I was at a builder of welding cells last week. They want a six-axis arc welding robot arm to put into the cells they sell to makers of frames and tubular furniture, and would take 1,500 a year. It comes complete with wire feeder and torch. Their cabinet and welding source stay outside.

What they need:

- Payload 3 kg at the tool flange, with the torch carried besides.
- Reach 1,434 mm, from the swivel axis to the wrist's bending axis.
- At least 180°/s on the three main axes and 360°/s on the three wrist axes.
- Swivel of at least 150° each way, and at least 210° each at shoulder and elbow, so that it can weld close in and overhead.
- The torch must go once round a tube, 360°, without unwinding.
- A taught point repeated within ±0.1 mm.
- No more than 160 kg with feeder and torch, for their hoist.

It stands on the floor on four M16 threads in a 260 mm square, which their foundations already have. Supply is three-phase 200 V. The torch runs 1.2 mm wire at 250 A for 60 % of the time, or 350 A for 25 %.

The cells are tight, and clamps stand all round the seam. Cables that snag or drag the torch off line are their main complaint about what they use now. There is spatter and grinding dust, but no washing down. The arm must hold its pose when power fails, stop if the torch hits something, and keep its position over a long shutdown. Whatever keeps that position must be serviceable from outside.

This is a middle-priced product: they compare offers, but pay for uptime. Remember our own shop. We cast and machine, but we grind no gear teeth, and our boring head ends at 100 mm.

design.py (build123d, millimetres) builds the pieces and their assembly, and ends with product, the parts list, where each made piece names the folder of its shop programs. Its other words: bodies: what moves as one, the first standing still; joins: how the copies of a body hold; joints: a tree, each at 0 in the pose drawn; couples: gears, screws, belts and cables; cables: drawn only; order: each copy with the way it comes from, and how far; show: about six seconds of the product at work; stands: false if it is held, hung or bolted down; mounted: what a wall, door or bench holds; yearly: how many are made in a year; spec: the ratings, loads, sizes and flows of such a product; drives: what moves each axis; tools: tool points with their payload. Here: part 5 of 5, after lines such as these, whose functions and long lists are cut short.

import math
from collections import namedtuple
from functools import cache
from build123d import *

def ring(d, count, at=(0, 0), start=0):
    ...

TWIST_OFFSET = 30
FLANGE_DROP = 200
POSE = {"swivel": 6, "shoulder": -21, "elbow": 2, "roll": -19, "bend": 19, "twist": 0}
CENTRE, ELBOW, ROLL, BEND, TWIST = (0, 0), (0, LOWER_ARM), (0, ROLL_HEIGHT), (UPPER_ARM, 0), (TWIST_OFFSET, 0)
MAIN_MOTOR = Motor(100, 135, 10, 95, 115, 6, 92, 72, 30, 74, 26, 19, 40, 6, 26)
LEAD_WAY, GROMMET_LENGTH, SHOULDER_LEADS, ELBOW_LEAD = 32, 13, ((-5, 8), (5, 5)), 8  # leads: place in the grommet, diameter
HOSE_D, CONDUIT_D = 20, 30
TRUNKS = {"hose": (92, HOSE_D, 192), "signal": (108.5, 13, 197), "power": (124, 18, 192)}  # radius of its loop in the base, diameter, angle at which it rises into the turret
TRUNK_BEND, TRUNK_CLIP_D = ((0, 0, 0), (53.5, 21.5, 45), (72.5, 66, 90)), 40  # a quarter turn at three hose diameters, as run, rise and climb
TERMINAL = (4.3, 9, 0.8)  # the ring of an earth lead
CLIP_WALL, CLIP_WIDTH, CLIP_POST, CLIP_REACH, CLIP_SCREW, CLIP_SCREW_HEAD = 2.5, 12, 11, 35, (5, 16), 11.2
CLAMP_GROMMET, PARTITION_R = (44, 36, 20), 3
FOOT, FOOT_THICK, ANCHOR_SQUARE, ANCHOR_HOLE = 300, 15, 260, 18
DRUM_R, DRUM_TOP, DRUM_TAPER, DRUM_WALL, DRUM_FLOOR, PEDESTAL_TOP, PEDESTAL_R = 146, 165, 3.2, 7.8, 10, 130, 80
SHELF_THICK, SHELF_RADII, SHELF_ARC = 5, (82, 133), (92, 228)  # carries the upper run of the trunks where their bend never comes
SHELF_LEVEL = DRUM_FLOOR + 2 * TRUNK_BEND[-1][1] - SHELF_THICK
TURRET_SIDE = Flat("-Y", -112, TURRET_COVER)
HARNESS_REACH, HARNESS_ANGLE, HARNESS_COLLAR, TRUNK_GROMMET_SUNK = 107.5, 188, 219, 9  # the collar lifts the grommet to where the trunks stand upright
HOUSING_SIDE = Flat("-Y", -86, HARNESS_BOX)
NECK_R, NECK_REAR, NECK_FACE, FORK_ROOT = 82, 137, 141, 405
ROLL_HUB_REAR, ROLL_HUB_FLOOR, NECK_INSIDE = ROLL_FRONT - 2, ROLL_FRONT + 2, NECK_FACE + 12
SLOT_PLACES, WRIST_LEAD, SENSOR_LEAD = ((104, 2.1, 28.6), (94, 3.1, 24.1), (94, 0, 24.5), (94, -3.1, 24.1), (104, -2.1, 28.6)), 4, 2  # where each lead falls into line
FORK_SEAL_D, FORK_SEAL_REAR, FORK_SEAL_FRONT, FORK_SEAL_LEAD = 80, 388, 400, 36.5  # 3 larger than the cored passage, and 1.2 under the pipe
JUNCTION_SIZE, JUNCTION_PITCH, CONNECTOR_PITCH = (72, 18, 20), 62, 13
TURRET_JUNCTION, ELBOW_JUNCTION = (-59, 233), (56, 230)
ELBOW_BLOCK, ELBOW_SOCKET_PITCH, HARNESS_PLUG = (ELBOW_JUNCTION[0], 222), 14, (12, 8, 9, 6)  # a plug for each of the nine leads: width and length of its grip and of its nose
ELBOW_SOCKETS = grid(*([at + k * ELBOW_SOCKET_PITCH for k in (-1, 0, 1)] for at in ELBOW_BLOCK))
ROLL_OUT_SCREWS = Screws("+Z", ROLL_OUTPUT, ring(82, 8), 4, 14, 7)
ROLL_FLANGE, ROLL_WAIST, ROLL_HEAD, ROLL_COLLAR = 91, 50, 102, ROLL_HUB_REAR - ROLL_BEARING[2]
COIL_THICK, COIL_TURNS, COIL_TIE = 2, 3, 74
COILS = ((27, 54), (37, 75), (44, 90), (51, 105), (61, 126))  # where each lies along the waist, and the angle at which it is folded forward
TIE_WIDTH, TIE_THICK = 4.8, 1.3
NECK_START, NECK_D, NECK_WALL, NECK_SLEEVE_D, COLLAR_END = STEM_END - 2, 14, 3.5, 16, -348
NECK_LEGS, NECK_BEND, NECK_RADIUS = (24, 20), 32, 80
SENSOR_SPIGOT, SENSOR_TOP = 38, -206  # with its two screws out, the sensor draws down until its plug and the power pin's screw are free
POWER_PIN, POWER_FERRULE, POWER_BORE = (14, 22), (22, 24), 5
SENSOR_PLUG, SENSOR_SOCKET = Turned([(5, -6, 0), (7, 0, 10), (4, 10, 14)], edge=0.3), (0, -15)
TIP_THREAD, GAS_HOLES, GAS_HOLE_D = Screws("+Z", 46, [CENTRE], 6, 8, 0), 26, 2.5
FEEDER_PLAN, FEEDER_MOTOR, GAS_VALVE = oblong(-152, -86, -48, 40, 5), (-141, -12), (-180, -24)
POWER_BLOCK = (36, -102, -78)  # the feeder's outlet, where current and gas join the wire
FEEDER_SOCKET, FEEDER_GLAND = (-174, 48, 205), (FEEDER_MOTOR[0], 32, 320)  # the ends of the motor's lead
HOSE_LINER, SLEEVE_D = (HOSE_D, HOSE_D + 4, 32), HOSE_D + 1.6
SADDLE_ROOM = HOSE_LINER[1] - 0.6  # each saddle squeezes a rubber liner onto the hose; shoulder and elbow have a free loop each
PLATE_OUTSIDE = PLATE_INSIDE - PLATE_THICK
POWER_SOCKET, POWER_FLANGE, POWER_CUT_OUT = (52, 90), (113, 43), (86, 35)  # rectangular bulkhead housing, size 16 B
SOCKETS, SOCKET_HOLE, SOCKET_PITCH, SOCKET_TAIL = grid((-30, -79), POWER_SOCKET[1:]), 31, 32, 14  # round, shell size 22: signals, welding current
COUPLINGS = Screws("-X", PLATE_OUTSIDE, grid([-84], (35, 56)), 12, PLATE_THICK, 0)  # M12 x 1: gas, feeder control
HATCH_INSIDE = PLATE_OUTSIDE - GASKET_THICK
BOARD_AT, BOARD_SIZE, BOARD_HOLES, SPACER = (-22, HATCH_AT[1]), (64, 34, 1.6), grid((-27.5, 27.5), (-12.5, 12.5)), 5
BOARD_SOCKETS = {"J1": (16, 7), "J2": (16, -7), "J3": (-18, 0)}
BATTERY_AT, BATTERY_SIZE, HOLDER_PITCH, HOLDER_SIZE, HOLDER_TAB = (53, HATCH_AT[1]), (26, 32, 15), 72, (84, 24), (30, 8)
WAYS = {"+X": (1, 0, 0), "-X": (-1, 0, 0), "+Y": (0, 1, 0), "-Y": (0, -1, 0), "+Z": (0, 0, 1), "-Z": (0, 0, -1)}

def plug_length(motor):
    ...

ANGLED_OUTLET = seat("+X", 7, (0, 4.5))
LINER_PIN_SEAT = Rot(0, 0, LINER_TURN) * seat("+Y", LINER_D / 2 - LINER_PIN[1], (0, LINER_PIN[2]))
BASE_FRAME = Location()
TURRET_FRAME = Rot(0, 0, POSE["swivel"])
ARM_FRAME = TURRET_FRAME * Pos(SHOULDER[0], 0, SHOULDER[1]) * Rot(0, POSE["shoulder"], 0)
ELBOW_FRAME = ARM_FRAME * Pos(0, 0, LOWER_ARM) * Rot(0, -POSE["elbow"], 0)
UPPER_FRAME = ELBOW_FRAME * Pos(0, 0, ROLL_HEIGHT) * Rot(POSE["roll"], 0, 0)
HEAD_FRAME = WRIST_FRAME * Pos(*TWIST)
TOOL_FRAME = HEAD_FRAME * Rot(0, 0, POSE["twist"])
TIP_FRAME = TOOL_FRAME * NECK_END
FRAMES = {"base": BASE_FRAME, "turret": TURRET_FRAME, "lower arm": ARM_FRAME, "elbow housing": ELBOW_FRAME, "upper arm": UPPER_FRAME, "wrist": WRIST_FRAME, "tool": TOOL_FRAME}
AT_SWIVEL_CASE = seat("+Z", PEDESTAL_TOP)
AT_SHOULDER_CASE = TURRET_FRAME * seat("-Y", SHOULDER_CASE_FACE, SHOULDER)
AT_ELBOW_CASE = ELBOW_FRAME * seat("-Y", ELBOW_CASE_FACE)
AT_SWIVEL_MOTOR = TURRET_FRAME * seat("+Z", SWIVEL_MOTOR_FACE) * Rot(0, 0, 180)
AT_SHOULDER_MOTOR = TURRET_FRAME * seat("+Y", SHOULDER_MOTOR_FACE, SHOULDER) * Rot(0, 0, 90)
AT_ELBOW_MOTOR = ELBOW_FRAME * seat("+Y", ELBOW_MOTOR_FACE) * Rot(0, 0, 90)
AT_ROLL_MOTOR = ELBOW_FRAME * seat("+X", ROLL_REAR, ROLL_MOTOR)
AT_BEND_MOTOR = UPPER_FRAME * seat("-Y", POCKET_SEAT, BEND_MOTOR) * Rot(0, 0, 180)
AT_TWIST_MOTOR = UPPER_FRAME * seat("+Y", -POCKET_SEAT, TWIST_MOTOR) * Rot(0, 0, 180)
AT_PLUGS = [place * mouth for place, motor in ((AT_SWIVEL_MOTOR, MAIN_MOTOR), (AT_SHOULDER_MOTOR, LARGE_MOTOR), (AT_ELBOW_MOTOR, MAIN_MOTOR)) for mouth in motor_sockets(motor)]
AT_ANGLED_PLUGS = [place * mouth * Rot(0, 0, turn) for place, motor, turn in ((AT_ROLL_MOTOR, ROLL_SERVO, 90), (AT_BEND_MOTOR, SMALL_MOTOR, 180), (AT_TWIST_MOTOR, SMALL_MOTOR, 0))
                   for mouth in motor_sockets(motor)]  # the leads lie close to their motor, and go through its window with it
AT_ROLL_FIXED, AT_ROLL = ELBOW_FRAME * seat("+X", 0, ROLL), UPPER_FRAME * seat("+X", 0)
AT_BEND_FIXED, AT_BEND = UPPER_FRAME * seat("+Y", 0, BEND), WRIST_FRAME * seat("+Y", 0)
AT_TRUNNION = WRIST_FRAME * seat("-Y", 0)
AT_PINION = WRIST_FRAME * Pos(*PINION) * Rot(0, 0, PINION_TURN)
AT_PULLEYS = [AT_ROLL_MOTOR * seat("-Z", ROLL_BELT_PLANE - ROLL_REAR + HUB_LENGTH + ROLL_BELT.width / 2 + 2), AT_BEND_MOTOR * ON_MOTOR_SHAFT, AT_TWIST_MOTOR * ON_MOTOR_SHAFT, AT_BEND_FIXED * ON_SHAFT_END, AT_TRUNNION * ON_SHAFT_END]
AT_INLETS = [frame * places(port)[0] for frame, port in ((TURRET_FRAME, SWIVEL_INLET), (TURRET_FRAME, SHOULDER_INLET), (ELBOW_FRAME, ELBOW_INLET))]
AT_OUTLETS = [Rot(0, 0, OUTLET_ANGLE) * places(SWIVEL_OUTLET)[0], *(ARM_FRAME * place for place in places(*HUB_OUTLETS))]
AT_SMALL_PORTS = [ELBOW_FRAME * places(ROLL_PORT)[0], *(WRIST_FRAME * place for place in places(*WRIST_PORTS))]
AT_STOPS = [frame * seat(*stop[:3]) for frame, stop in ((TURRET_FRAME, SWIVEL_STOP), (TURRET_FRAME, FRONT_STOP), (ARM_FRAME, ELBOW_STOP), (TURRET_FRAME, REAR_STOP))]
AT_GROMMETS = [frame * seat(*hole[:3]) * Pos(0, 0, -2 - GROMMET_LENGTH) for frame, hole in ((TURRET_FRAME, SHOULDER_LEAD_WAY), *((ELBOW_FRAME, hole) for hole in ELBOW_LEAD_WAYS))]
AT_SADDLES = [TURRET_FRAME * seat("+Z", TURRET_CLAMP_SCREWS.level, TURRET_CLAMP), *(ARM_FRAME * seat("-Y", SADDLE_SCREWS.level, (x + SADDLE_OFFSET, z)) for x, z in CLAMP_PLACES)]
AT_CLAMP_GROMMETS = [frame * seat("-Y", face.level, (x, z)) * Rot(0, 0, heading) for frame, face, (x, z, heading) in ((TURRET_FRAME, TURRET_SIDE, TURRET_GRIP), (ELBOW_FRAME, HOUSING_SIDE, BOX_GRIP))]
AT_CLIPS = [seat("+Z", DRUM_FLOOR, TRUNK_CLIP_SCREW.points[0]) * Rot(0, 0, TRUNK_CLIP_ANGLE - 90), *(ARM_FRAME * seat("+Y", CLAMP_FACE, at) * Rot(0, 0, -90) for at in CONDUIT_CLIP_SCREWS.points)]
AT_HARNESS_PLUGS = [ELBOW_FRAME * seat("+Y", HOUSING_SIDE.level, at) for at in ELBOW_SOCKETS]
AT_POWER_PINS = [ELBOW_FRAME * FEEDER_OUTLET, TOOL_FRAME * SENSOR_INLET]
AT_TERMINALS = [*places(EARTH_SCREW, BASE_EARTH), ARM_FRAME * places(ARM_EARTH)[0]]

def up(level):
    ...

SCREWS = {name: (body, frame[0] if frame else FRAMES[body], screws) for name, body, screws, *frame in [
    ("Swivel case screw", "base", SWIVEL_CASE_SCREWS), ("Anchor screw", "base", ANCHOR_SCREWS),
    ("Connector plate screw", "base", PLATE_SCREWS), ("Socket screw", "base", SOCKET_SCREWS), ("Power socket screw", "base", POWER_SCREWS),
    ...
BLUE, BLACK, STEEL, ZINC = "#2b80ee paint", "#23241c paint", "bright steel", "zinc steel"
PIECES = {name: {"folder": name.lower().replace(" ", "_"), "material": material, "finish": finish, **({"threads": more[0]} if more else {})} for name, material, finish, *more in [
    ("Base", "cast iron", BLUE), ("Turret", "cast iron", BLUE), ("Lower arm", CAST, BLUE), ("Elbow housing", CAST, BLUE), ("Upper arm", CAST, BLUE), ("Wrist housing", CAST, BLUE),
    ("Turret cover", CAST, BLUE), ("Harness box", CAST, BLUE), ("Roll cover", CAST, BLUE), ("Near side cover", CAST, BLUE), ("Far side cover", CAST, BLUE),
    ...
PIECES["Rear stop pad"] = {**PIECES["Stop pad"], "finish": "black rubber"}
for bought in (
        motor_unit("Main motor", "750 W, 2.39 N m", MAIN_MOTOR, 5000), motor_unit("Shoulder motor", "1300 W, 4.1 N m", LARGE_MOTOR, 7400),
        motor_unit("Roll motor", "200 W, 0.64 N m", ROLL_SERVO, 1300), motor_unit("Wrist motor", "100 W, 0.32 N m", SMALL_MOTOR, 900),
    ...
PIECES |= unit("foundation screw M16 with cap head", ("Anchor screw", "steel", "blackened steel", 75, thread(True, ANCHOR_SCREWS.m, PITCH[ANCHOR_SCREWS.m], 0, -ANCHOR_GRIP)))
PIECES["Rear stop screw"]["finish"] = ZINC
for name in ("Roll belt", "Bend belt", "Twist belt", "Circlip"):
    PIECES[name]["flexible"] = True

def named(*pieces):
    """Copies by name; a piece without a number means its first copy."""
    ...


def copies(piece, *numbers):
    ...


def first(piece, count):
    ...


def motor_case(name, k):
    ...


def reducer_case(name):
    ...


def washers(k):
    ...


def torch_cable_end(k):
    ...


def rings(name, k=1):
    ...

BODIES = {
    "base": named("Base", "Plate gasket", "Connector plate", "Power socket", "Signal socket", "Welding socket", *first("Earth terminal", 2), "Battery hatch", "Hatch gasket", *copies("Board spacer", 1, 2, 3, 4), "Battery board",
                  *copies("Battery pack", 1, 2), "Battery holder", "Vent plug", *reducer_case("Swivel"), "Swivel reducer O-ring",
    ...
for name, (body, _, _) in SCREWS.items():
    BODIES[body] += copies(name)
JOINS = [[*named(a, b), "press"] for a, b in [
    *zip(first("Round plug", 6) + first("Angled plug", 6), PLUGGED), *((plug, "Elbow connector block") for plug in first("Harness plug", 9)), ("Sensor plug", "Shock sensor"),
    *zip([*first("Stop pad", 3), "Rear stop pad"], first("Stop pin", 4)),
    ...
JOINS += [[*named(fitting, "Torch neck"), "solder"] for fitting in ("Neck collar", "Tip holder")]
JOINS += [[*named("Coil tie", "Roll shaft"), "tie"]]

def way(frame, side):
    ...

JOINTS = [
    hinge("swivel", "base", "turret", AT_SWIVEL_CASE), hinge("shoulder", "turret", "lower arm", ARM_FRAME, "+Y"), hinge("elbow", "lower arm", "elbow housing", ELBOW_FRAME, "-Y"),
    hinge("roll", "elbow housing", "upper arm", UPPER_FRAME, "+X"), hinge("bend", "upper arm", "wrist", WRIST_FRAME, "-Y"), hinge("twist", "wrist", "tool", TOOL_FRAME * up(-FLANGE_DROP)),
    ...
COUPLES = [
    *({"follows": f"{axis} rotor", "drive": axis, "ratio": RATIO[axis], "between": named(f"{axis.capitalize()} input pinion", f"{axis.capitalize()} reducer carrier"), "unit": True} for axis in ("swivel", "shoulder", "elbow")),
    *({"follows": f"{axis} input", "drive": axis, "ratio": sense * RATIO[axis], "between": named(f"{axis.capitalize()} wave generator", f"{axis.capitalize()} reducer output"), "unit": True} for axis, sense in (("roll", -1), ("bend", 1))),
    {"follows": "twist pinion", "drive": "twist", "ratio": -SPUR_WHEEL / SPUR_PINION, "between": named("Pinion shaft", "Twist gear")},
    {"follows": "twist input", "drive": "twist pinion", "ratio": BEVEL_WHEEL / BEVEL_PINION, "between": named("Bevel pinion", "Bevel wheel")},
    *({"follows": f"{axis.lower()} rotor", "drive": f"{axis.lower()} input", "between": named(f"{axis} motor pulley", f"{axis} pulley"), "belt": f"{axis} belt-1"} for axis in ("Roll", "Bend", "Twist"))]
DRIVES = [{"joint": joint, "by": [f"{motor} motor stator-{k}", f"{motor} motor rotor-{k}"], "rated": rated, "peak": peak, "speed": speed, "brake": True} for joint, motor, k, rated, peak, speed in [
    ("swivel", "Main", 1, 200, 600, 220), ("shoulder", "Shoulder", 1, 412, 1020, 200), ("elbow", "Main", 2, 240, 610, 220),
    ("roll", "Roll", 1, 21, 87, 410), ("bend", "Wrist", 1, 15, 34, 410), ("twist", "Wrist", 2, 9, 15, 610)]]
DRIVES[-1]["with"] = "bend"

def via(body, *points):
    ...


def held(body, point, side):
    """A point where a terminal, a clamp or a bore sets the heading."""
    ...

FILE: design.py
def into(body, plug):
    return [[body, (plug * up(plug_length(MAIN_MOTOR))).position, way(plug, "-Z")]]


def cable(d, *runs, finish="black rubber"):
    """Each point heads along the circle through its neighbours, unless it is held."""
    points = [p for run in runs for p in run]
    legs = [b[1] - a[1] for a, b in zip(points, points[1:])]
    headings = [(a / a.dot(a) + b / b.dot(b)).normalized() for a, b in zip(legs[:1] + legs, legs + legs[-1:])]
    return {"d": d, "finish": finish, "through": [[*p, heading][:3] for p, heading in zip(points, headings)]}


def from_socket(at, across=0, rise=0):
    return held("base", (PLATE_OUTSIDE + SOCKET_TAIL, at[0] + across, at[1] + rise), "+X")


def along_x(body, place, stations, aside=0, rise=0, side="+X"):
    return [[body, (place * Pos(x, aside, rise)).position, way(place, side)] for x in stations]


def through_clip(k, body, aside=0, rise=0):
    return along_x(body, AT_CLIPS[k], (-CLIP_WIDTH / 2, CLIP_WIDTH / 2), aside, CLIP_REACH + rise)


def through_clamp_grommet(k, body):
    return along_x(body, AT_CLAMP_GROMMETS[k], (-CLAMP_GROMMET[2] / 2, CLAMP_GROMMET[2] / 2), 0, CLAMP_GROMMET[1] / 2)


def conduit_mouth(aside, rise):
    return along_x("turret", AT_CLAMP_GROMMETS[0], [-CLAMP_GROMMET[2] / 2], aside, CLAMP_GROMMET[1] / 2 + rise)


def into_angled(k, body="elbow housing"):
    outlet = AT_ANGLED_PLUGS[k] * ANGLED_OUTLET
    return [[body, outlet.position, way(outlet, "-Z")]]


def swivel_loop(trunk, lands, *in_clip):
    """From the clip round the pedestal, up in a bend that rolls as the turret turns, back over the shelf, and through the grommet. The three trunks are tied side by side into a band"""
    (r, _, rises), low, high, bend = TRUNKS[trunk], DRUM_FLOOR + HOSE_D / 2, SHELF_LEVEL + SHELF_THICK + HOSE_D / 2, 5

    def round_it(body, *stations):
        spots = [Rot(0, 0, angle + math.degrees(run / r)) * Pos(r, 0, z) * Rot(climb, 0, 0) for angle, run, z, climb in stations]
        return [[body, (FRAMES[body] * place).position, way(FRAMES[body] * place, "+Y")] for place in spots]
    return [*through_clip(0, "base", *in_clip),
            *round_it("base", (lands, 0, low, 180), (38, 0, low, 180), *((bend, -run, low + rise, 180 - climb) for run, rise, climb in TRUNK_BEND), *((bend, -run, high - rise, climb) for run, rise, climb in TRUNK_BEND[1::-1])),
            *round_it("turret", *((angle, 0, high, 0) for angle in (38, 76, 114)), *((rises, run - TRUNK_BEND[-1][0], high + rise, climb) for run, rise, climb in TRUNK_BEND)),
            *trunk_end(trunk)]


def trunk_end(trunk, outward=0, aside=0):
    """Just above the grommet, where a trunk's sheath ends and its leads part."""
    r, _, rises = TRUNKS[trunk]
    place = TURRET_FRAME * Rot(0, 0, rises) * Pos(r + outward, aside, HARNESS_COLLAR + 5)
    return [["turret", place.position, way(place, "+Z")]]


def turret_block(k, side):
    """One of the four connectors: out of its back (+Y) or into its front side (-X)."""
    (x, z), behind = TURRET_JUNCTION, side == "+Y"
    return held("turret", (x + (4 if behind else JUNCTION_SIZE[1] / 2), TURRET_SIDE.level - 12 * (not behind), z + (CONNECTOR_PITCH - behind) * (k - 1.5)), side)


def elbow_block(k):
    plug = AT_HARNESS_PLUGS[k] * up(HARNESS_PLUG[1])
    return [["elbow housing", plug.position, way(plug, "+Z")]]


def elbow_drop(k, radius=3 * ELBOW_LEAD):
    """From its plug a quarter turn down, past the coil's liner."""
    x, z = ELBOW_SOCKETS[k]
    return [*elbow_block(k), *held("elbow housing", (x, HOUSING_SIDE.level + HARNESS_PLUG[1] + radius, z - radius), "-Z")]


def round_shaft(body, x, r, angle, side="-Z"):
    place = UPPER_FRAME * Rot(angle, 0, 0) * Pos(x, r, 0)
    return [[body, place.position, way(place, side)]]


def at_tie(k, beyond=TIE_WIDTH, thick=COIL_THICK):
    return round_shaft("upper arm", COIL_TIE + beyond, (ROLL_WAIST + thick) / 2, COILS[k][1], "+X")


def roll_coil(k, stations=24):
    """In by the liner's window, round the roll shaft like a clock spring, and forward under the tie"""
    (x, fold), start, outer, inner, fold_radius = COILS[k], 116, 44, (ROLL_WAIST + COIL_THICK) / 2, 9
    sweep_angle = 360 * COIL_TURNS + start - fold - math.degrees(fold_radius / inner)
    turns = [point for n in range(stations + 1) for point in round_shaft("upper arm" if n else "elbow housing", x, outer + (inner - outer) * n / stations, start - sweep_angle * n / stations)]
    return [*turns, *at_tie(k, x + fold_radius - COIL_TIE), *at_tie(k)]


def through_slot(k, thick=WRIST_LEAD):
    return [*at_tie(k, thick=thick), *held("upper arm", SLOT_PLACES[k], "+X"), *held("upper arm", (NECK_INSIDE + 2, *SLOT_PLACES[k][1:]), "+X")]


def at_terminal(k, body, side):
    """Into the rim of an earth terminal."""
    place = AT_TERMINALS[k] * Pos(Vector(WAYS[side]) * TERMINAL[1] / 2) * up(TERMINAL[2])
    return [[body, place.position, way(place, "-Z")]]


def from_pack(aside):
    return held("base", (HATCH_INSIDE + BATTERY_SIZE[2], BATTERY_AT[0] + aside, BATTERY_AT[1] + HOLDER_SIZE[1] / 2 + 1), "+X")


def board_socket(name, side):
    u, v = BOARD_SOCKETS[name]
    return held("base", (HATCH_INSIDE + SPACER + BOARD_SIZE[2], BOARD_AT[0] + u, BOARD_AT[1] + v), side)


def along_tip(level):
    return ["tool", (TIP_FRAME * up(level)).position, way(TIP_FRAME, "+Z")]


def through_grommet(k, body, across=0):
    return [[body, (AT_GROMMETS[k] * Pos(across, 0, z)).position, way(AT_GROMMETS[k], "+Z")] for z in (0, GROMMET_LENGTH)]


def through_saddle(k, body, side):
    return [[body, (AT_SADDLES[k] * up(SADDLE_ROOM / 2)).position + end * HOSE_LINER[2] * way(FRAMES[body], side), way(FRAMES[body], side)] for end in (-0.5, 0.5)]


HOSE_FORK = (-138, -45, 57)
LOWER_WRAP = [*through_saddle(0, "turret", "-Y")[1:], *via("turret", (-94, -168, 304), (-89, -197, 271), (-68, -217, 244))]
UPPER_WRAP = [*through_saddle(2, "lower arm", "+Z")[1:], *via("lower arm", (2, -230, 507), (2, -236, 545)), *via("elbow housing", (-25, -203, 1), (-77, -138, 16), (-123, -84, 17)), *held("elbow housing", (*GAS_VALVE, 98), "+Z")]
CABLES = [
    # The packs' leads, and the board's, whose loop lets the hatch be laid down outside
    cable(2, from_pack(-20), via("base", (-222, 24, 57), (-220, 4, 54)), board_socket("J1", "-X"), finish="red plastic"),
    cable(2, from_pack(20), via("base", (-220, 58, 52), (-218, 8, 40)), board_socket("J2", "-X"), finish="red plastic"),
    cable(2, from_socket(SOCKETS[0], 0, -10), via("base", (-214, -16, 68), (-204, 30, 42), (-180, 44, 22), (-160, 10, 16), (-184, -30, 20), (-218, -40, 41)), board_socket("J3", "-X"), finish="red plastic"),
    # Earth leads to the connector plate, the base and the lower arm
    cable(3, from_socket(POWER_SOCKET, -24), via("base", (-226, 15, 90)), at_terminal(0, "base", "+X"), finish="green plastic"),
    cable(3, from_socket(POWER_SOCKET, 24), via("base", (-207, 71, 101), (-191, 92, 84), (-215, 96, 75), (-219, 86, 64)), at_terminal(1, "base", "-Y"), finish="green plastic"),
    cable(3, held("lower arm", (-6, -120, 160), "-Z"), via("lower arm", (-2, -92, 106), (0, -68, 62), (0, -62, 36)), at_terminal(2, "lower arm", "+Y"), finish="green plastic"),
    # Power and signal trunk: the cores of axes 3 to 6 run on uncut into the conduit, and six each branch off to the four connectors of shoulder and swivel
    cable(TRUNKS["power"][1], from_socket(POWER_SOCKET), via("base", (-147, 32, 60), (-139, 34, 56)), swivel_loop("power", 85, 10.5, -1.5)),
    cable(TRUNKS["signal"][1], from_socket(SOCKETS[0]), via("base", (-160, -5, 76)), swivel_loop("signal", 65, -1, 9.5)),
    cable(13, trunk_end("power", 1), via("turret", (-96, -47, 265), (-71, -74, 261), (-61, -84, 253), (-56, -88, 250)), conduit_mouth(-6, -3)),
    cable(11, trunk_end("signal"), via("turret", (-93, -36, 251), (-80, -46, 262), (-54, -77, 261), (-51, -82, 260)), conduit_mouth(6, -4)),
    cable(6, trunk_end("power", 2, 5.5), via("turret", (-108, -53, 248), (-79, -74, 230), (-40, -71, 207), (-7, -96, 214)), turret_block(0, "-X")),
    cable(4, trunk_end("signal", 0, 4), via("turret", (-94, -45, 240), (-66, -70, 231), (-41, -85, 233), (-34, -113, 224)), turret_block(1, "-X")),
    cable(6, trunk_end("power", -3.5, 4.5), via("turret", (-101, -50, 249), (-66, -71, 238), (-37, -75, 236), (-15, -100, 237)), turret_block(2, "-X")),
    cable(4, trunk_end("signal", -3.5, 2), via("turret", (-86, -35, 247), (-64, -82, 240), (-40, -104, 230), (-36, -113, 237)), turret_block(3, "-X")),
    # Power and encoder leads of swivel and shoulder
    cable(7, turret_block(2, "+Y"), via("turret", (-71, -84, 239), (-116, -67, 255), (-133, -37, 274), (-108, -4, 281)), into("turret", AT_PLUGS[0])),
    cable(5, turret_block(3, "+Y"), via("turret", (-70, -87, 247), (-105, -57, 271), (-112, -14, 312), (-102, -2, 336)), into("turret", AT_PLUGS[1])),
    cable(8, turret_block(0, "+Y"), via("turret", (-46, -82, 218), (-22, -67, 226), (18, -60, 234), (66, -6, 244), (98, 30, 256)), through_grommet(0, "turret", SHOULDER_LEADS[0][0]), via("turret", (128, 124, 290)), into("turret", AT_PLUGS[2])),
    cable(5, turret_block(1, "+Y"), via("turret", (-47, -84, 228), (20, -64, 245), (68, -6, 254), (104, 30, 262)), through_grommet(0, "turret", SHOULDER_LEADS[1][0]), via("turret", (138, 170, 288)), into("turret", AT_PLUGS[3])),
    # The conduit: each cover grips an end of it, and two clips hold it in the lower arm
    cable(CONDUIT_D, through_clamp_grommet(0, "turret"), via("turret", (83, -131, 303), (141, -136, 354)), via("lower arm", (8, -142, -20), (16, -144, 62)),
          through_clip(1, "lower arm"), through_clip(2, "lower arm"), via("lower arm", (-27, -156, 519), (-39, -153, 600)), via("elbow housing", (-15, -131, 60), (3, -116, 87)),
          through_clamp_grommet(1, "elbow housing"), along_x("elbow housing", AT_CLAMP_GROMMETS[1], [32], 0, CLAMP_GROMMET[1] / 2)),
    # The elbow motor's leads start and end on the housing, so they never flex
    cable(ELBOW_LEAD, elbow_drop(3), via("elbow housing", (55, -35, 153), (53, -6, 143), (47, 23, 132), (36, 44, 110)), through_grommet(1, "elbow housing"),
          via("elbow housing", (-5, 128, 83), (-61, 99, 11), (-80, 54, -95), (-40, 63, -136), (-6, 76, -119)), into("elbow housing", AT_PLUGS[4])),
    cable(ELBOW_LEAD, elbow_drop(6), via("elbow housing", (78, -46, 140), (98, -14, 96), (112, 28, 62)), through_grommet(2, "elbow housing"),
          via("elbow housing", (86, 125, 61), (0, 130, 56), (-54, 128, 0), (-69, 113, -100), (-34, 124, -125), (-8, 134, -113)), into("elbow housing", AT_PLUGS[5])),
    # Power and encoder lead of the roll motor, outside the coil's liner
    cable(WRIST_LEAD, elbow_block(0), via("elbow housing", (27, -54, 191), (2, -38, 150), (15, 10, 142), (42, 51, 151), (87, 70, 140), (102, 60, 122), (69, 40, 101)), into_angled(0)),
    cable(WRIST_LEAD, elbow_block(7), via("elbow housing", (78, -57, 205), (92, -43, 163), (101, -6, 122), (129, 18, 82), (134, 56, 80), (105, 49, 103)), into_angled(1)),
    # The wrist's harness: five flat leads in the coil, which go on as round ones
    *(cable(COIL_THICK, elbow_block(socket), roll_coil(k)) for k, socket in enumerate((2, 1, 5, 4, 8))),
    # Power and encoder leads of bend and twist, each with a loop that lets its motor come right out of the arm
    cable(WRIST_LEAD, through_slot(1), via("upper arm", (212, 40, 15), (195, 18, -28), (201, 12, -75), (218, 31, -76), (208, 42, -41), (209, 33, -26)), into_angled(2, "upper arm")),
    cable(WRIST_LEAD, through_slot(3), via("upper arm", (193, -37, 26), (198, -36, -30), (201, -30, -78), (205, -2, -84), (209, 3, -36), (217, -20, -26)), into_angled(3, "upper arm")),
    cable(WRIST_LEAD, through_slot(4), via("upper arm", (220, -17, 31), (290, -28, -6), (304, -12, -64), (301, -31, -73), (299, -42, -41), (305, -30, -25)), into_angled(4, "upper arm")),
    cable(WRIST_LEAD, through_slot(0), via("upper arm", (230, 22, 28), (285, 33, -10), (302, 30, -72), (300, 6, -82), (298, -1, -32), (307, 19, -27)), into_angled(5, "upper arm")),
    # The shock sensor's lead: through the fork seal, in spring coils along the near prong, and on beside the torch cable
    cable(SENSOR_LEAD, through_slot(2, SENSOR_LEAD), *(held("upper arm", (x, 0, FORK_SEAL_LEAD), "+X") for x in (FORK_SEAL_REAR, FORK_SEAL_FRONT)),
          via("upper arm", (424, -12, 26), *((440 + 2 * n, *ring(14, 1, (-26, 8), 90 + 60 * n)[0]) for n in range(25)), (540, -22, 14), (620, -6, 10)), via("wrist", (29, -4, -58)),
          held("wrist", (TWIST_OFFSET, SENSOR_SOCKET[1], -150), "-Z"), held("tool", (*SENSOR_SOCKET, SENSOR_TOP + SENSOR_PLUG.outside[-1][2]), "-Z")),
    # The supply hose with its two chafing sleeves; the gas tube and the feeder's control lead join it in the base
    cable(HOSE_D, from_socket(SOCKETS[1]), via("base", (-170, -64, 74), HOSE_FORK), swivel_loop("hose", 78, -8, -6), held("turret", (-88, -16, 263), "+Z"), through_saddle(0, "turret", "-Y")[:1], LOWER_WRAP,
          via("turret", (-18, -236, 230), (60, -261, 310)), via("lower arm", (-77, -252, -19), (-20, -201, 98)), through_saddle(1, "lower arm", "+Z"), through_saddle(2, "lower arm", "+Z")[:1], UPPER_WRAP),
    *(cable(SLEEVE_D, wrap, finish="grey plastic") for wrap in (LOWER_WRAP, UPPER_WRAP)),
    *(cable(d, from_socket(at), via("base", (-170, -62, at[1] - 4), HOSE_FORK)) for d, at in zip((6, 5), COUPLINGS.points)),
    # From the feeder's supply coupling to its inlet block, and from there to its motor
    cable(5, held("elbow housing", (-196, -22, 216), "-X"), via("elbow housing", (-256, -22, 202), (-280, -22, 156), (-254, -22, 112)), held("elbow housing", (-201, -22, 108), "+X")),
    cable(6, held("elbow housing", FEEDER_SOCKET, "+Y"), via("elbow housing", (-169, 74, 228), (-147, 64, 302)), held("elbow housing", FEEDER_GLAND, "-Y")),
    # The torch cable, from power pin to power pin, alone in the guide tube and the cable pipe
    cable(20, held("elbow housing", (POWER_BLOCK[2] + POWER_FERRULE[1], *ROLL), "+X"), held("upper arm", (NECK_FACE, 0, 0), "+X"), held("upper arm", (FORK_ROOT, 0, 0), "+X"), via("upper arm", (520, 4, 8), (622, 9, 8)), via("wrist", (29, 9, -58)),
          held("wrist", (*TWIST, -150), "-Z"), held("tool", (0, 0, SENSOR_TOP + POWER_FERRULE[1]), "-Z")),
    # The coiled steel liner that leads the wire from the torch cable into the contact tip, with the gas round it; its bore of 1.6 is left out
    cable(3.8, *(held("tool", (0, 0, z), "-Z") for z in (SENSOR_TOP + POWER_FERRULE[1], NECK_START - NECK_LEGS[0])), [along_tip(z) for z in (-NECK_LEGS[1], TIP_THREAD.level - TIP_THREAD.length)], finish=STEEL)]

SHOW = [{"move": dict(zip(POSE, angles)), "seconds": seconds, "steady": welds} for *angles, seconds, welds in [
    (-43, 29, -6, 69, -19, 150, 1.1, False), (-41, 30, -15, 73, -10, 150, 0.4, False),
    (-29, 28, -13, 63, -10, 160, 0.8, True), (-14, 28, -7, 47, -10, 170, 0.8, True), (3, 31, -1, 28, -9, 180, 0.8, True),
    (10, 26, 2, 10, -14, 195, 0.4, False), (48, 62, 8, 19, 16, -20, 1, False), (0, 0, 0, 0, 0, 0, 1, False)]]


# Order of assembly

def put(pieces, frame=None, side="+Z", travel=60):
    step = {"put": named(pieces) if isinstance(pieces, str) else named(*pieces)}
    return step if frame is None else {**step, "from": way(frame, side), "travel": travel}


def fasten(name, travel=0):
    _, frame, screws = SCREWS[name]
    return put(copies(name), frame, screws.side, travel or screws.length + screws.sink + 20)


def aside(name, steps, frame, side="+Z", travel=60):
    return [{"group": name, "steps": steps}, put("@" + name, frame, side, travel)]


def fit_reducer(name, k, place):
    return [*aside(f"{name} reducer", [put([*reducer_case(name), f"{name} reducer carrier"]), put(f"{name} reducer O-ring", place, "-Z", 20), put(f"Carrier dowel-{k}", place, travel=20)], place, travel=90), fasten(f"{name} case screw")]


def fit_motor(axis, name, k, place, travel):
    steps = [put([*motor_case(name, k), f"{name} motor rotor-{k}"]), put(f"{name} motor O-ring-{k}", place, "-Z"), put(f"{axis} input pinion", place, "-Z"), fasten(f"{axis} pinion screw", 70)]
    return [*aside(f"{axis} motor", steps, place, travel=travel), fasten(f"{axis} motor screw")]


def fit_pulley(name, k):
    return [put(name, AT_PULLEYS[k - 1], "+Z" if k == 1 else "-Z", 30), put(f"Pulley set screw-{k}", AT_PULLEYS[k - 1], "+X", 10)]


def fit_small_motor(axis, k, place, name, copy):
    """It is plugged on outside its window, where the spare length of its leads reaches."""
    steps = [put([*motor_case(name, copy), f"{name} motor rotor-{copy}"]), put(f"{name} motor plate-{copy}", place, "-Z"), fasten(f"{axis} motor screw", 130), *fit_pulley(f"{axis} motor pulley", k),
             put(copies("Angled plug", 2 * k - 1, 2 * k), place, "+X")]
    belt = {"put": named(f"{axis} belt"), "in_place": "wound"}  # endless: looped over both pulleys with the motor slid in, then tensioned
    return [*aside(f"{axis} motor", steps, place, "-Z", 130), put(washers(k), place, "-Z", 30), fasten(f"{axis} plate screw"), belt]


def fit_stop(name, pad, k):
    return [put(f"Stop pin-{k}", AT_STOPS[k - 1], travel=35), fasten(f"{name} stop screw"), put(pad, AT_STOPS[k - 1], travel=25)]


def fit_power_pin(k):
    (pin, seal, screw), place = torch_cable_end(k), AT_POWER_PINS[k - 1]
    return [*aside(f"torch cable end {k}", [put(pin), put(seal, place, "-Z", 20)], place, travel=30), put(screw, place, "+X", 50)]


def lead_in(pieces, frame, *moves):
    """Several straight moves in a frame, from the place outward."""
    return {**put(pieces), "path": [(frame * Pos(move)).position - frame.position for move in moves]}


def fit_clip(k, lift, along):
    """Closed round the conduit, it goes in with it by a slot of the arm, and on until its post drops into its hole."""
    return lead_in(f"Conduit clip-{k}", ARM_FRAME, (0, lift, 0), along, (0, -100, 0))


ORDER = [
    put("Base"), put(first("Anchor washer", 4), BASE_FRAME, travel=20), fasten("Anchor screw"), put("Vent plug-1", AT_OUTLETS[0], travel=30), put("Trunk clip", BASE_FRAME, travel=170), put("Clip screw-1", BASE_FRAME, "-Z", 30),
    put("Cable shelf", BASE_FRAME, travel=70), put(first("Shelf screw", 3), BASE_FRAME, travel=80), *fit_reducer("Swivel", 1, AT_SWIVEL_CASE),
    *aside("turret", [put("Turret"), put(["Turret O-ring", "Trunk grommet"], TURRET_FRAME, "-Z"), *fit_stop("Swivel", "Stop pad-1", 1)], TURRET_FRAME), fasten("Turret screw"), *fit_motor("Swivel", "Main", 1, AT_SWIVEL_MOTOR, 460),
    *fit_stop("Rear", "Rear stop pad", 4), *fit_stop("Front", "Stop pad-2", 2), put("Twin grommet", AT_GROMMETS[0], travel=30),
    *(put(f"Grease nipple-{k + 1}", AT_INLETS[k], travel=25) for k in (0, 1)), put("Hose liner-1", AT_SADDLES[0]), put("Hose saddle-1", AT_SADDLES[0]), fasten("Turret saddle screw"),
    *fit_reducer("Shoulder", 2, AT_SHOULDER_CASE),
    *aside("lower arm", [put("Lower arm"), put(copies("Hub O-ring", 1, 2), ARM_FRAME, "+Y"), put(copies("Vent plug", 2, 3), ARM_FRAME, "-Y", 80), *fit_stop("Elbow", "Stop pad-3", 3)], ARM_FRAME, "-Y", 120),
    put("Shoulder pressure ring", ARM_FRAME, "-Y", 90), fasten("Shoulder hub screw", 90), *fit_motor("Shoulder", "Shoulder", 1, AT_SHOULDER_MOTOR, 100),
    *aside("elbow", [put("Elbow housing"), *fit_reducer("Elbow", 3, AT_ELBOW_CASE), put("Grease nipple-3", AT_INLETS[2], travel=25)], ELBOW_FRAME, "+Y", 100),
    put("Elbow pressure ring", ARM_FRAME, "-Y"), fasten("Elbow hub screw", 70), *fit_motor("Elbow", "Main", 2, AT_ELBOW_MOTOR, 150), put(copies("Grommet", 1, 2), AT_GROMMETS[1], travel=30),
    *aside("roll drive", [put(["Roll reducer housing", "Roll reducer output", "Roll wave generator"]), put("Guide tube", AT_ROLL, travel=90), put("Roll shaft", AT_ROLL),
                          *(lead_in(screw, AT_ROLL, (0, 0, 30), (*at, 0)) for screw, at in zip(copies("Roll shaft screw"), ROLL_OUT_SCREWS.points)),
                          put("Liner pin", AT_ROLL_FIXED * LINER_PIN_SEAT, travel=20), {**put("Coil tie"), "in_place": "tied"}, put("Coil liner", AT_ROLL, travel=160)], AT_ROLL, "-Z", 180),
    fasten("Roll case screw"), put(rings("Roll"), AT_ROLL), *aside("retainer", [put("Roll retainer"), put("Roll seal", AT_ROLL)], AT_ROLL), fasten("Retainer screw"), put("Roll hub", AT_ROLL),
    put("Roll pulley", AT_ROLL, "-Z"), fasten("Roll pulley screw"), *fit_small_motor("Roll", 1, AT_ROLL_MOTOR, "Roll", 1),
    put("Upper arm", AT_ROLL), put(first("Neck washer", 8), AT_ROLL, travel=300), fasten("Upper arm screw", 300),
    put("Cable pipe", AT_ROLL, travel=420), put("Fork seal", AT_ROLL),
    put("Wrist housing", UPPER_FRAME, "+X", 120), put(["Bend reducer housing", "Bend reducer output", "Bend wave generator"], AT_BEND), fasten("Bend case screw"),
    put("Bend pressure ring", AT_TRUNNION, travel=130), fasten("Bend output screw", 130), *(put(f"Grease plug-{k}", place, travel=15) for k, place in enumerate(AT_SMALL_PORTS, 1)),
    put("Sealing cap", AT_TRUNNION, travel=70), put("Gear seal", HEAD_FRAME, "-Z"),
    *aside("pinion", [put("Pinion shaft"), put("Pinion shim-1", AT_PINION, "-Z"), put(rings("Pinion", 1), AT_PINION, "-Z"), put("Pinion shim-2", AT_PINION), put(rings("Pinion", 2), AT_PINION),
                      put("Bevel wheel", AT_PINION), put("Wheel cross pin", AT_PINION, "+X", 25)], AT_PINION, "-Z", 200),
    put("Circlip", AT_PINION, "-Z"),
    *aside("output", [put("Twist bearing housing"), put("Flange seal", HEAD_FRAME, "-Z"), put(rings("Twist"), HEAD_FRAME),
                      *aside("flange", [put("Tool flange"), put("Tool dowel", TOOL_FRAME, "-Z", 20)], HEAD_FRAME, "-Z"), put("Clamp ring", HEAD_FRAME),
                      put("Twist gear", HEAD_FRAME), fasten("Gear screw")], HEAD_FRAME, "-Z"),
    fasten("Head screw"),
    *aside("trunnion", [
        put("Trunnion"), put(rings("Trunnion"), AT_TRUNNION, "-Z"), put(rings("Input", 1), AT_TRUNNION, "-Z"), put(rings("Input", 2), AT_TRUNNION),
        *aside("input shaft", [put("Twist input shaft"), put("Bevel pinion", AT_TRUNNION, "-Z"), put("Pinion cross pin", AT_TRUNNION, "+X", 25), put("Bevel shim", AT_TRUNNION)], AT_TRUNNION, "-Z")], AT_TRUNNION),
    fasten("Trunnion screw"), put("Pulley spacer", AT_TRUNNION), *fit_pulley("Bend pulley", 4), *fit_pulley("Twist pulley", 5),
    *fit_small_motor("Bend", 2, AT_BEND_MOTOR, "Wrist", 1), *fit_small_motor("Twist", 3, AT_TWIST_MOTOR, "Wrist", 2),
    {"put": copies("Round plug", 1, 2), "path": [10 * way(AT_PLUGS[0], "+Z"), 140 * way(TURRET_FRAME, "+Z")]}, *(put(copies("Round plug", k + 1, k + 2), AT_PLUGS[k], travel=30) for k in (2, 4)),
    put("Connector block-1", TURRET_FRAME, "-Y"), fasten("Turret junction screw"),
    *aside("elbow block", [put("Elbow connector block"), put(first("Harness plug", 9), ELBOW_FRAME, "+Y", 20)], ELBOW_FRAME, "-Y"), fasten("Elbow junction screw"), put("Plate gasket", BASE_FRAME, "-X"),
    *aside("connector plate", [
        put("Connector plate"), put(["Power socket", "Signal socket", "Welding socket", "Gas coupling", "Feeder socket"], BASE_FRAME, "-X"), fasten("Socket screw"), fasten("Power socket screw"),
        put("Earth terminal", BASE_FRAME, "+X"), fasten("Earth screw")], BASE_FRAME, "-X"),
    fasten("Connector plate screw"), put("Earth terminal-2", BASE_FRAME, "-X"), fasten("Base earth screw", 70), put("Hatch gasket", BASE_FRAME, "-X"),
    *aside("battery hatch", [
        put("Battery hatch"), put(copies("Board spacer", 1, 2, 3, 4), BASE_FRAME, "+X"), put("Battery board", BASE_FRAME, "+X"), fasten("Board screw"),
        put("Battery pack-1", BASE_FRAME, "+X"), put("Battery pack-2", BASE_FRAME, "+X"), put("Battery holder", BASE_FRAME, "+X"), fasten("Holder screw")], BASE_FRAME, "-X"),
    fasten("Hatch screw"), put("Clamp grommet-1", TURRET_FRAME, "-Y"), put("Turret cover", TURRET_FRAME, "-Y"), fasten("Turret cover screw"), put("Earth terminal-3", ARM_FRAME, "-Y", 90), fasten("Arm earth screw", 90),
    put(["Hub cap", "Elbow cap"], ARM_FRAME, "-Y"), fasten("Shoulder cap screw"), fasten("Elbow cap screw"), fit_clip(1, 20, (8, 0, -42)), fit_clip(2, 14, (4.5, 0, 66)),
    put(copies("Clamp plate", 1, 2), ARM_FRAME, "-Y"), fasten("Clamp plate screw"), put(copies("Clip screw", 2, 3), ARM_FRAME, "-Y"),
    put(copies("Hose liner", 2, 3), ARM_FRAME, "-Y"), put(copies("Hose saddle", 2, 3), ARM_FRAME, "-Y"), fasten("Saddle screw"),
    put("Clamp grommet-2", ELBOW_FRAME, "-Y"), put("Harness box", ELBOW_FRAME, "-Y"), fasten("Harness box screw"), put("Roll cover", ELBOW_FRAME, "-X"), fasten("Roll cover screw"),
    put("Near side cover", UPPER_FRAME, "-Y"), fasten("Near cover screw"), put("Far side cover", UPPER_FRAME, "+Y"), fasten("Far cover screw"),
    put("Feeder bracket", ELBOW_FRAME, "-X"), fasten("Bracket screw"), put("Feeder insulator", ELBOW_FRAME, "-X", 90),
    *aside("feeder", [put(["Wire feeder", "Feeder inlet block", "Feeder power block"]), *fit_power_pin(1)], ELBOW_FRAME, "-X", 100),
    put(first("Feeder bush", 4), ELBOW_FRAME, "-Z", 20), put(first("Feeder washer", 4), ELBOW_FRAME, "-Z", 20), fasten("Feeder screw"),
    put("Feeder gearbox", ELBOW_FRAME), fasten("Feeder gearbox screw"), fasten("Inlet block screw"),
    put("Feeder motor", ELBOW_FRAME), fasten("Feeder motor screw"),
    put("Wrist liner", TOOL_FRAME, "-Z"), put("Torch mount", TOOL_FRAME, "-Z"), fasten("Tool screw"),
    *aside("sensor", [put(["Shock sensor", "Shock sensor stem"]), *fit_power_pin(2), put("Sensor plug", TOOL_FRAME, travel=40)], TOOL_FRAME, "-Z"),
    fasten("Near sensor screw"), fasten("Far sensor screw"), put("Neck O-ring", TOOL_FRAME, "-Z", 20),
    *aside("neck", [put("Torch neck"), put("Neck collar", TOOL_FRAME), put("Tip holder", TIP_FRAME), {"put": named("Neck sleeve"), "along": "Torch neck-1"},
                    put(["Nozzle bush", "Bush ferrule"], TIP_FRAME, travel=70), put("Contact tip", TIP_FRAME), put("Nozzle", TIP_FRAME, travel=90)], TOOL_FRAME, "-Z"),
    fasten("Collar screw")]

product = {
    "name": "Six-axis hollow-arm arc welding robot",
    "yearly": 1500,
    "pieces": PIECES, "bodies": BODIES, "joins": JOINS, "joints": JOINTS, "couples": COUPLES, "drives": DRIVES,
    "tools": [{"on": "Tool flange-1", "at": (TOOL_FRAME * up(-FLANGE_DROP)).position, "payload_kg": 3}],
    # Rails, from the cabinet, which is left out, unless another source is named:
    #   200 V three-phase from one amplifier for each motor, through the power socket: swivel and elbow 5 A (15 peak), shoulder 8 A (21), roll 1.5 A (4.6), bend and twist 0.9 A (2.8)
    #   24 V 3 A for the six brakes, from the brake relay, in each motor's power lead
    #   5 V 1 A and a serial pair for each encoder, and the 24 V loop of the shock sensor, through the signal socket
    #   3.6 V 0.4 mA for the encoders' turn counters, from the two packs through the battery board into the signal trunk
    #   welding current on 35 mm2 (250 A at 60 % duty, 350 A at 25 %), gas, and 24 V 4 A for feeder and valve, from the welding source through the welding socket, the gas coupling and the feeder socket,
    #   and on in the supply hose to the feeder's inlet block, from which the feeder motor has its own lead
    # The cabinet fuses each of its own rails. Earth comes in by the power socket, and has a lead and a terminal of its own on the connector plate, on the base and, from the conduit, on the lower arm.
    # Turret, elbow housing and upper arm have it through their motors' power leads. The wrist holds no lead of more than 24 V but the insulated torch cable, and has no strap.
    # The torch mount, and the feeder's insulator and bushes, keep the welding current off the links; the neck's sleeve and the nozzle's bush keep it off the work.
    # The robot works inside a fence. The stop buttons are on the cabinet and the pendant: they and the shock sensor open the drives' contactors and the brake relay, and end the arc.
    "cables": CABLES,
    "order": ORDER,
    "show": SHOW,
    "spec": {"grams": 136000, "mates": [["Base-1", f"holes {ANCHOR_SQUARE}"]]},
    "stands": False, "mounted": ["Base-1", *copies("Anchor screw")]}  # bolted down by four M16 screws, whose threads are in the foundation
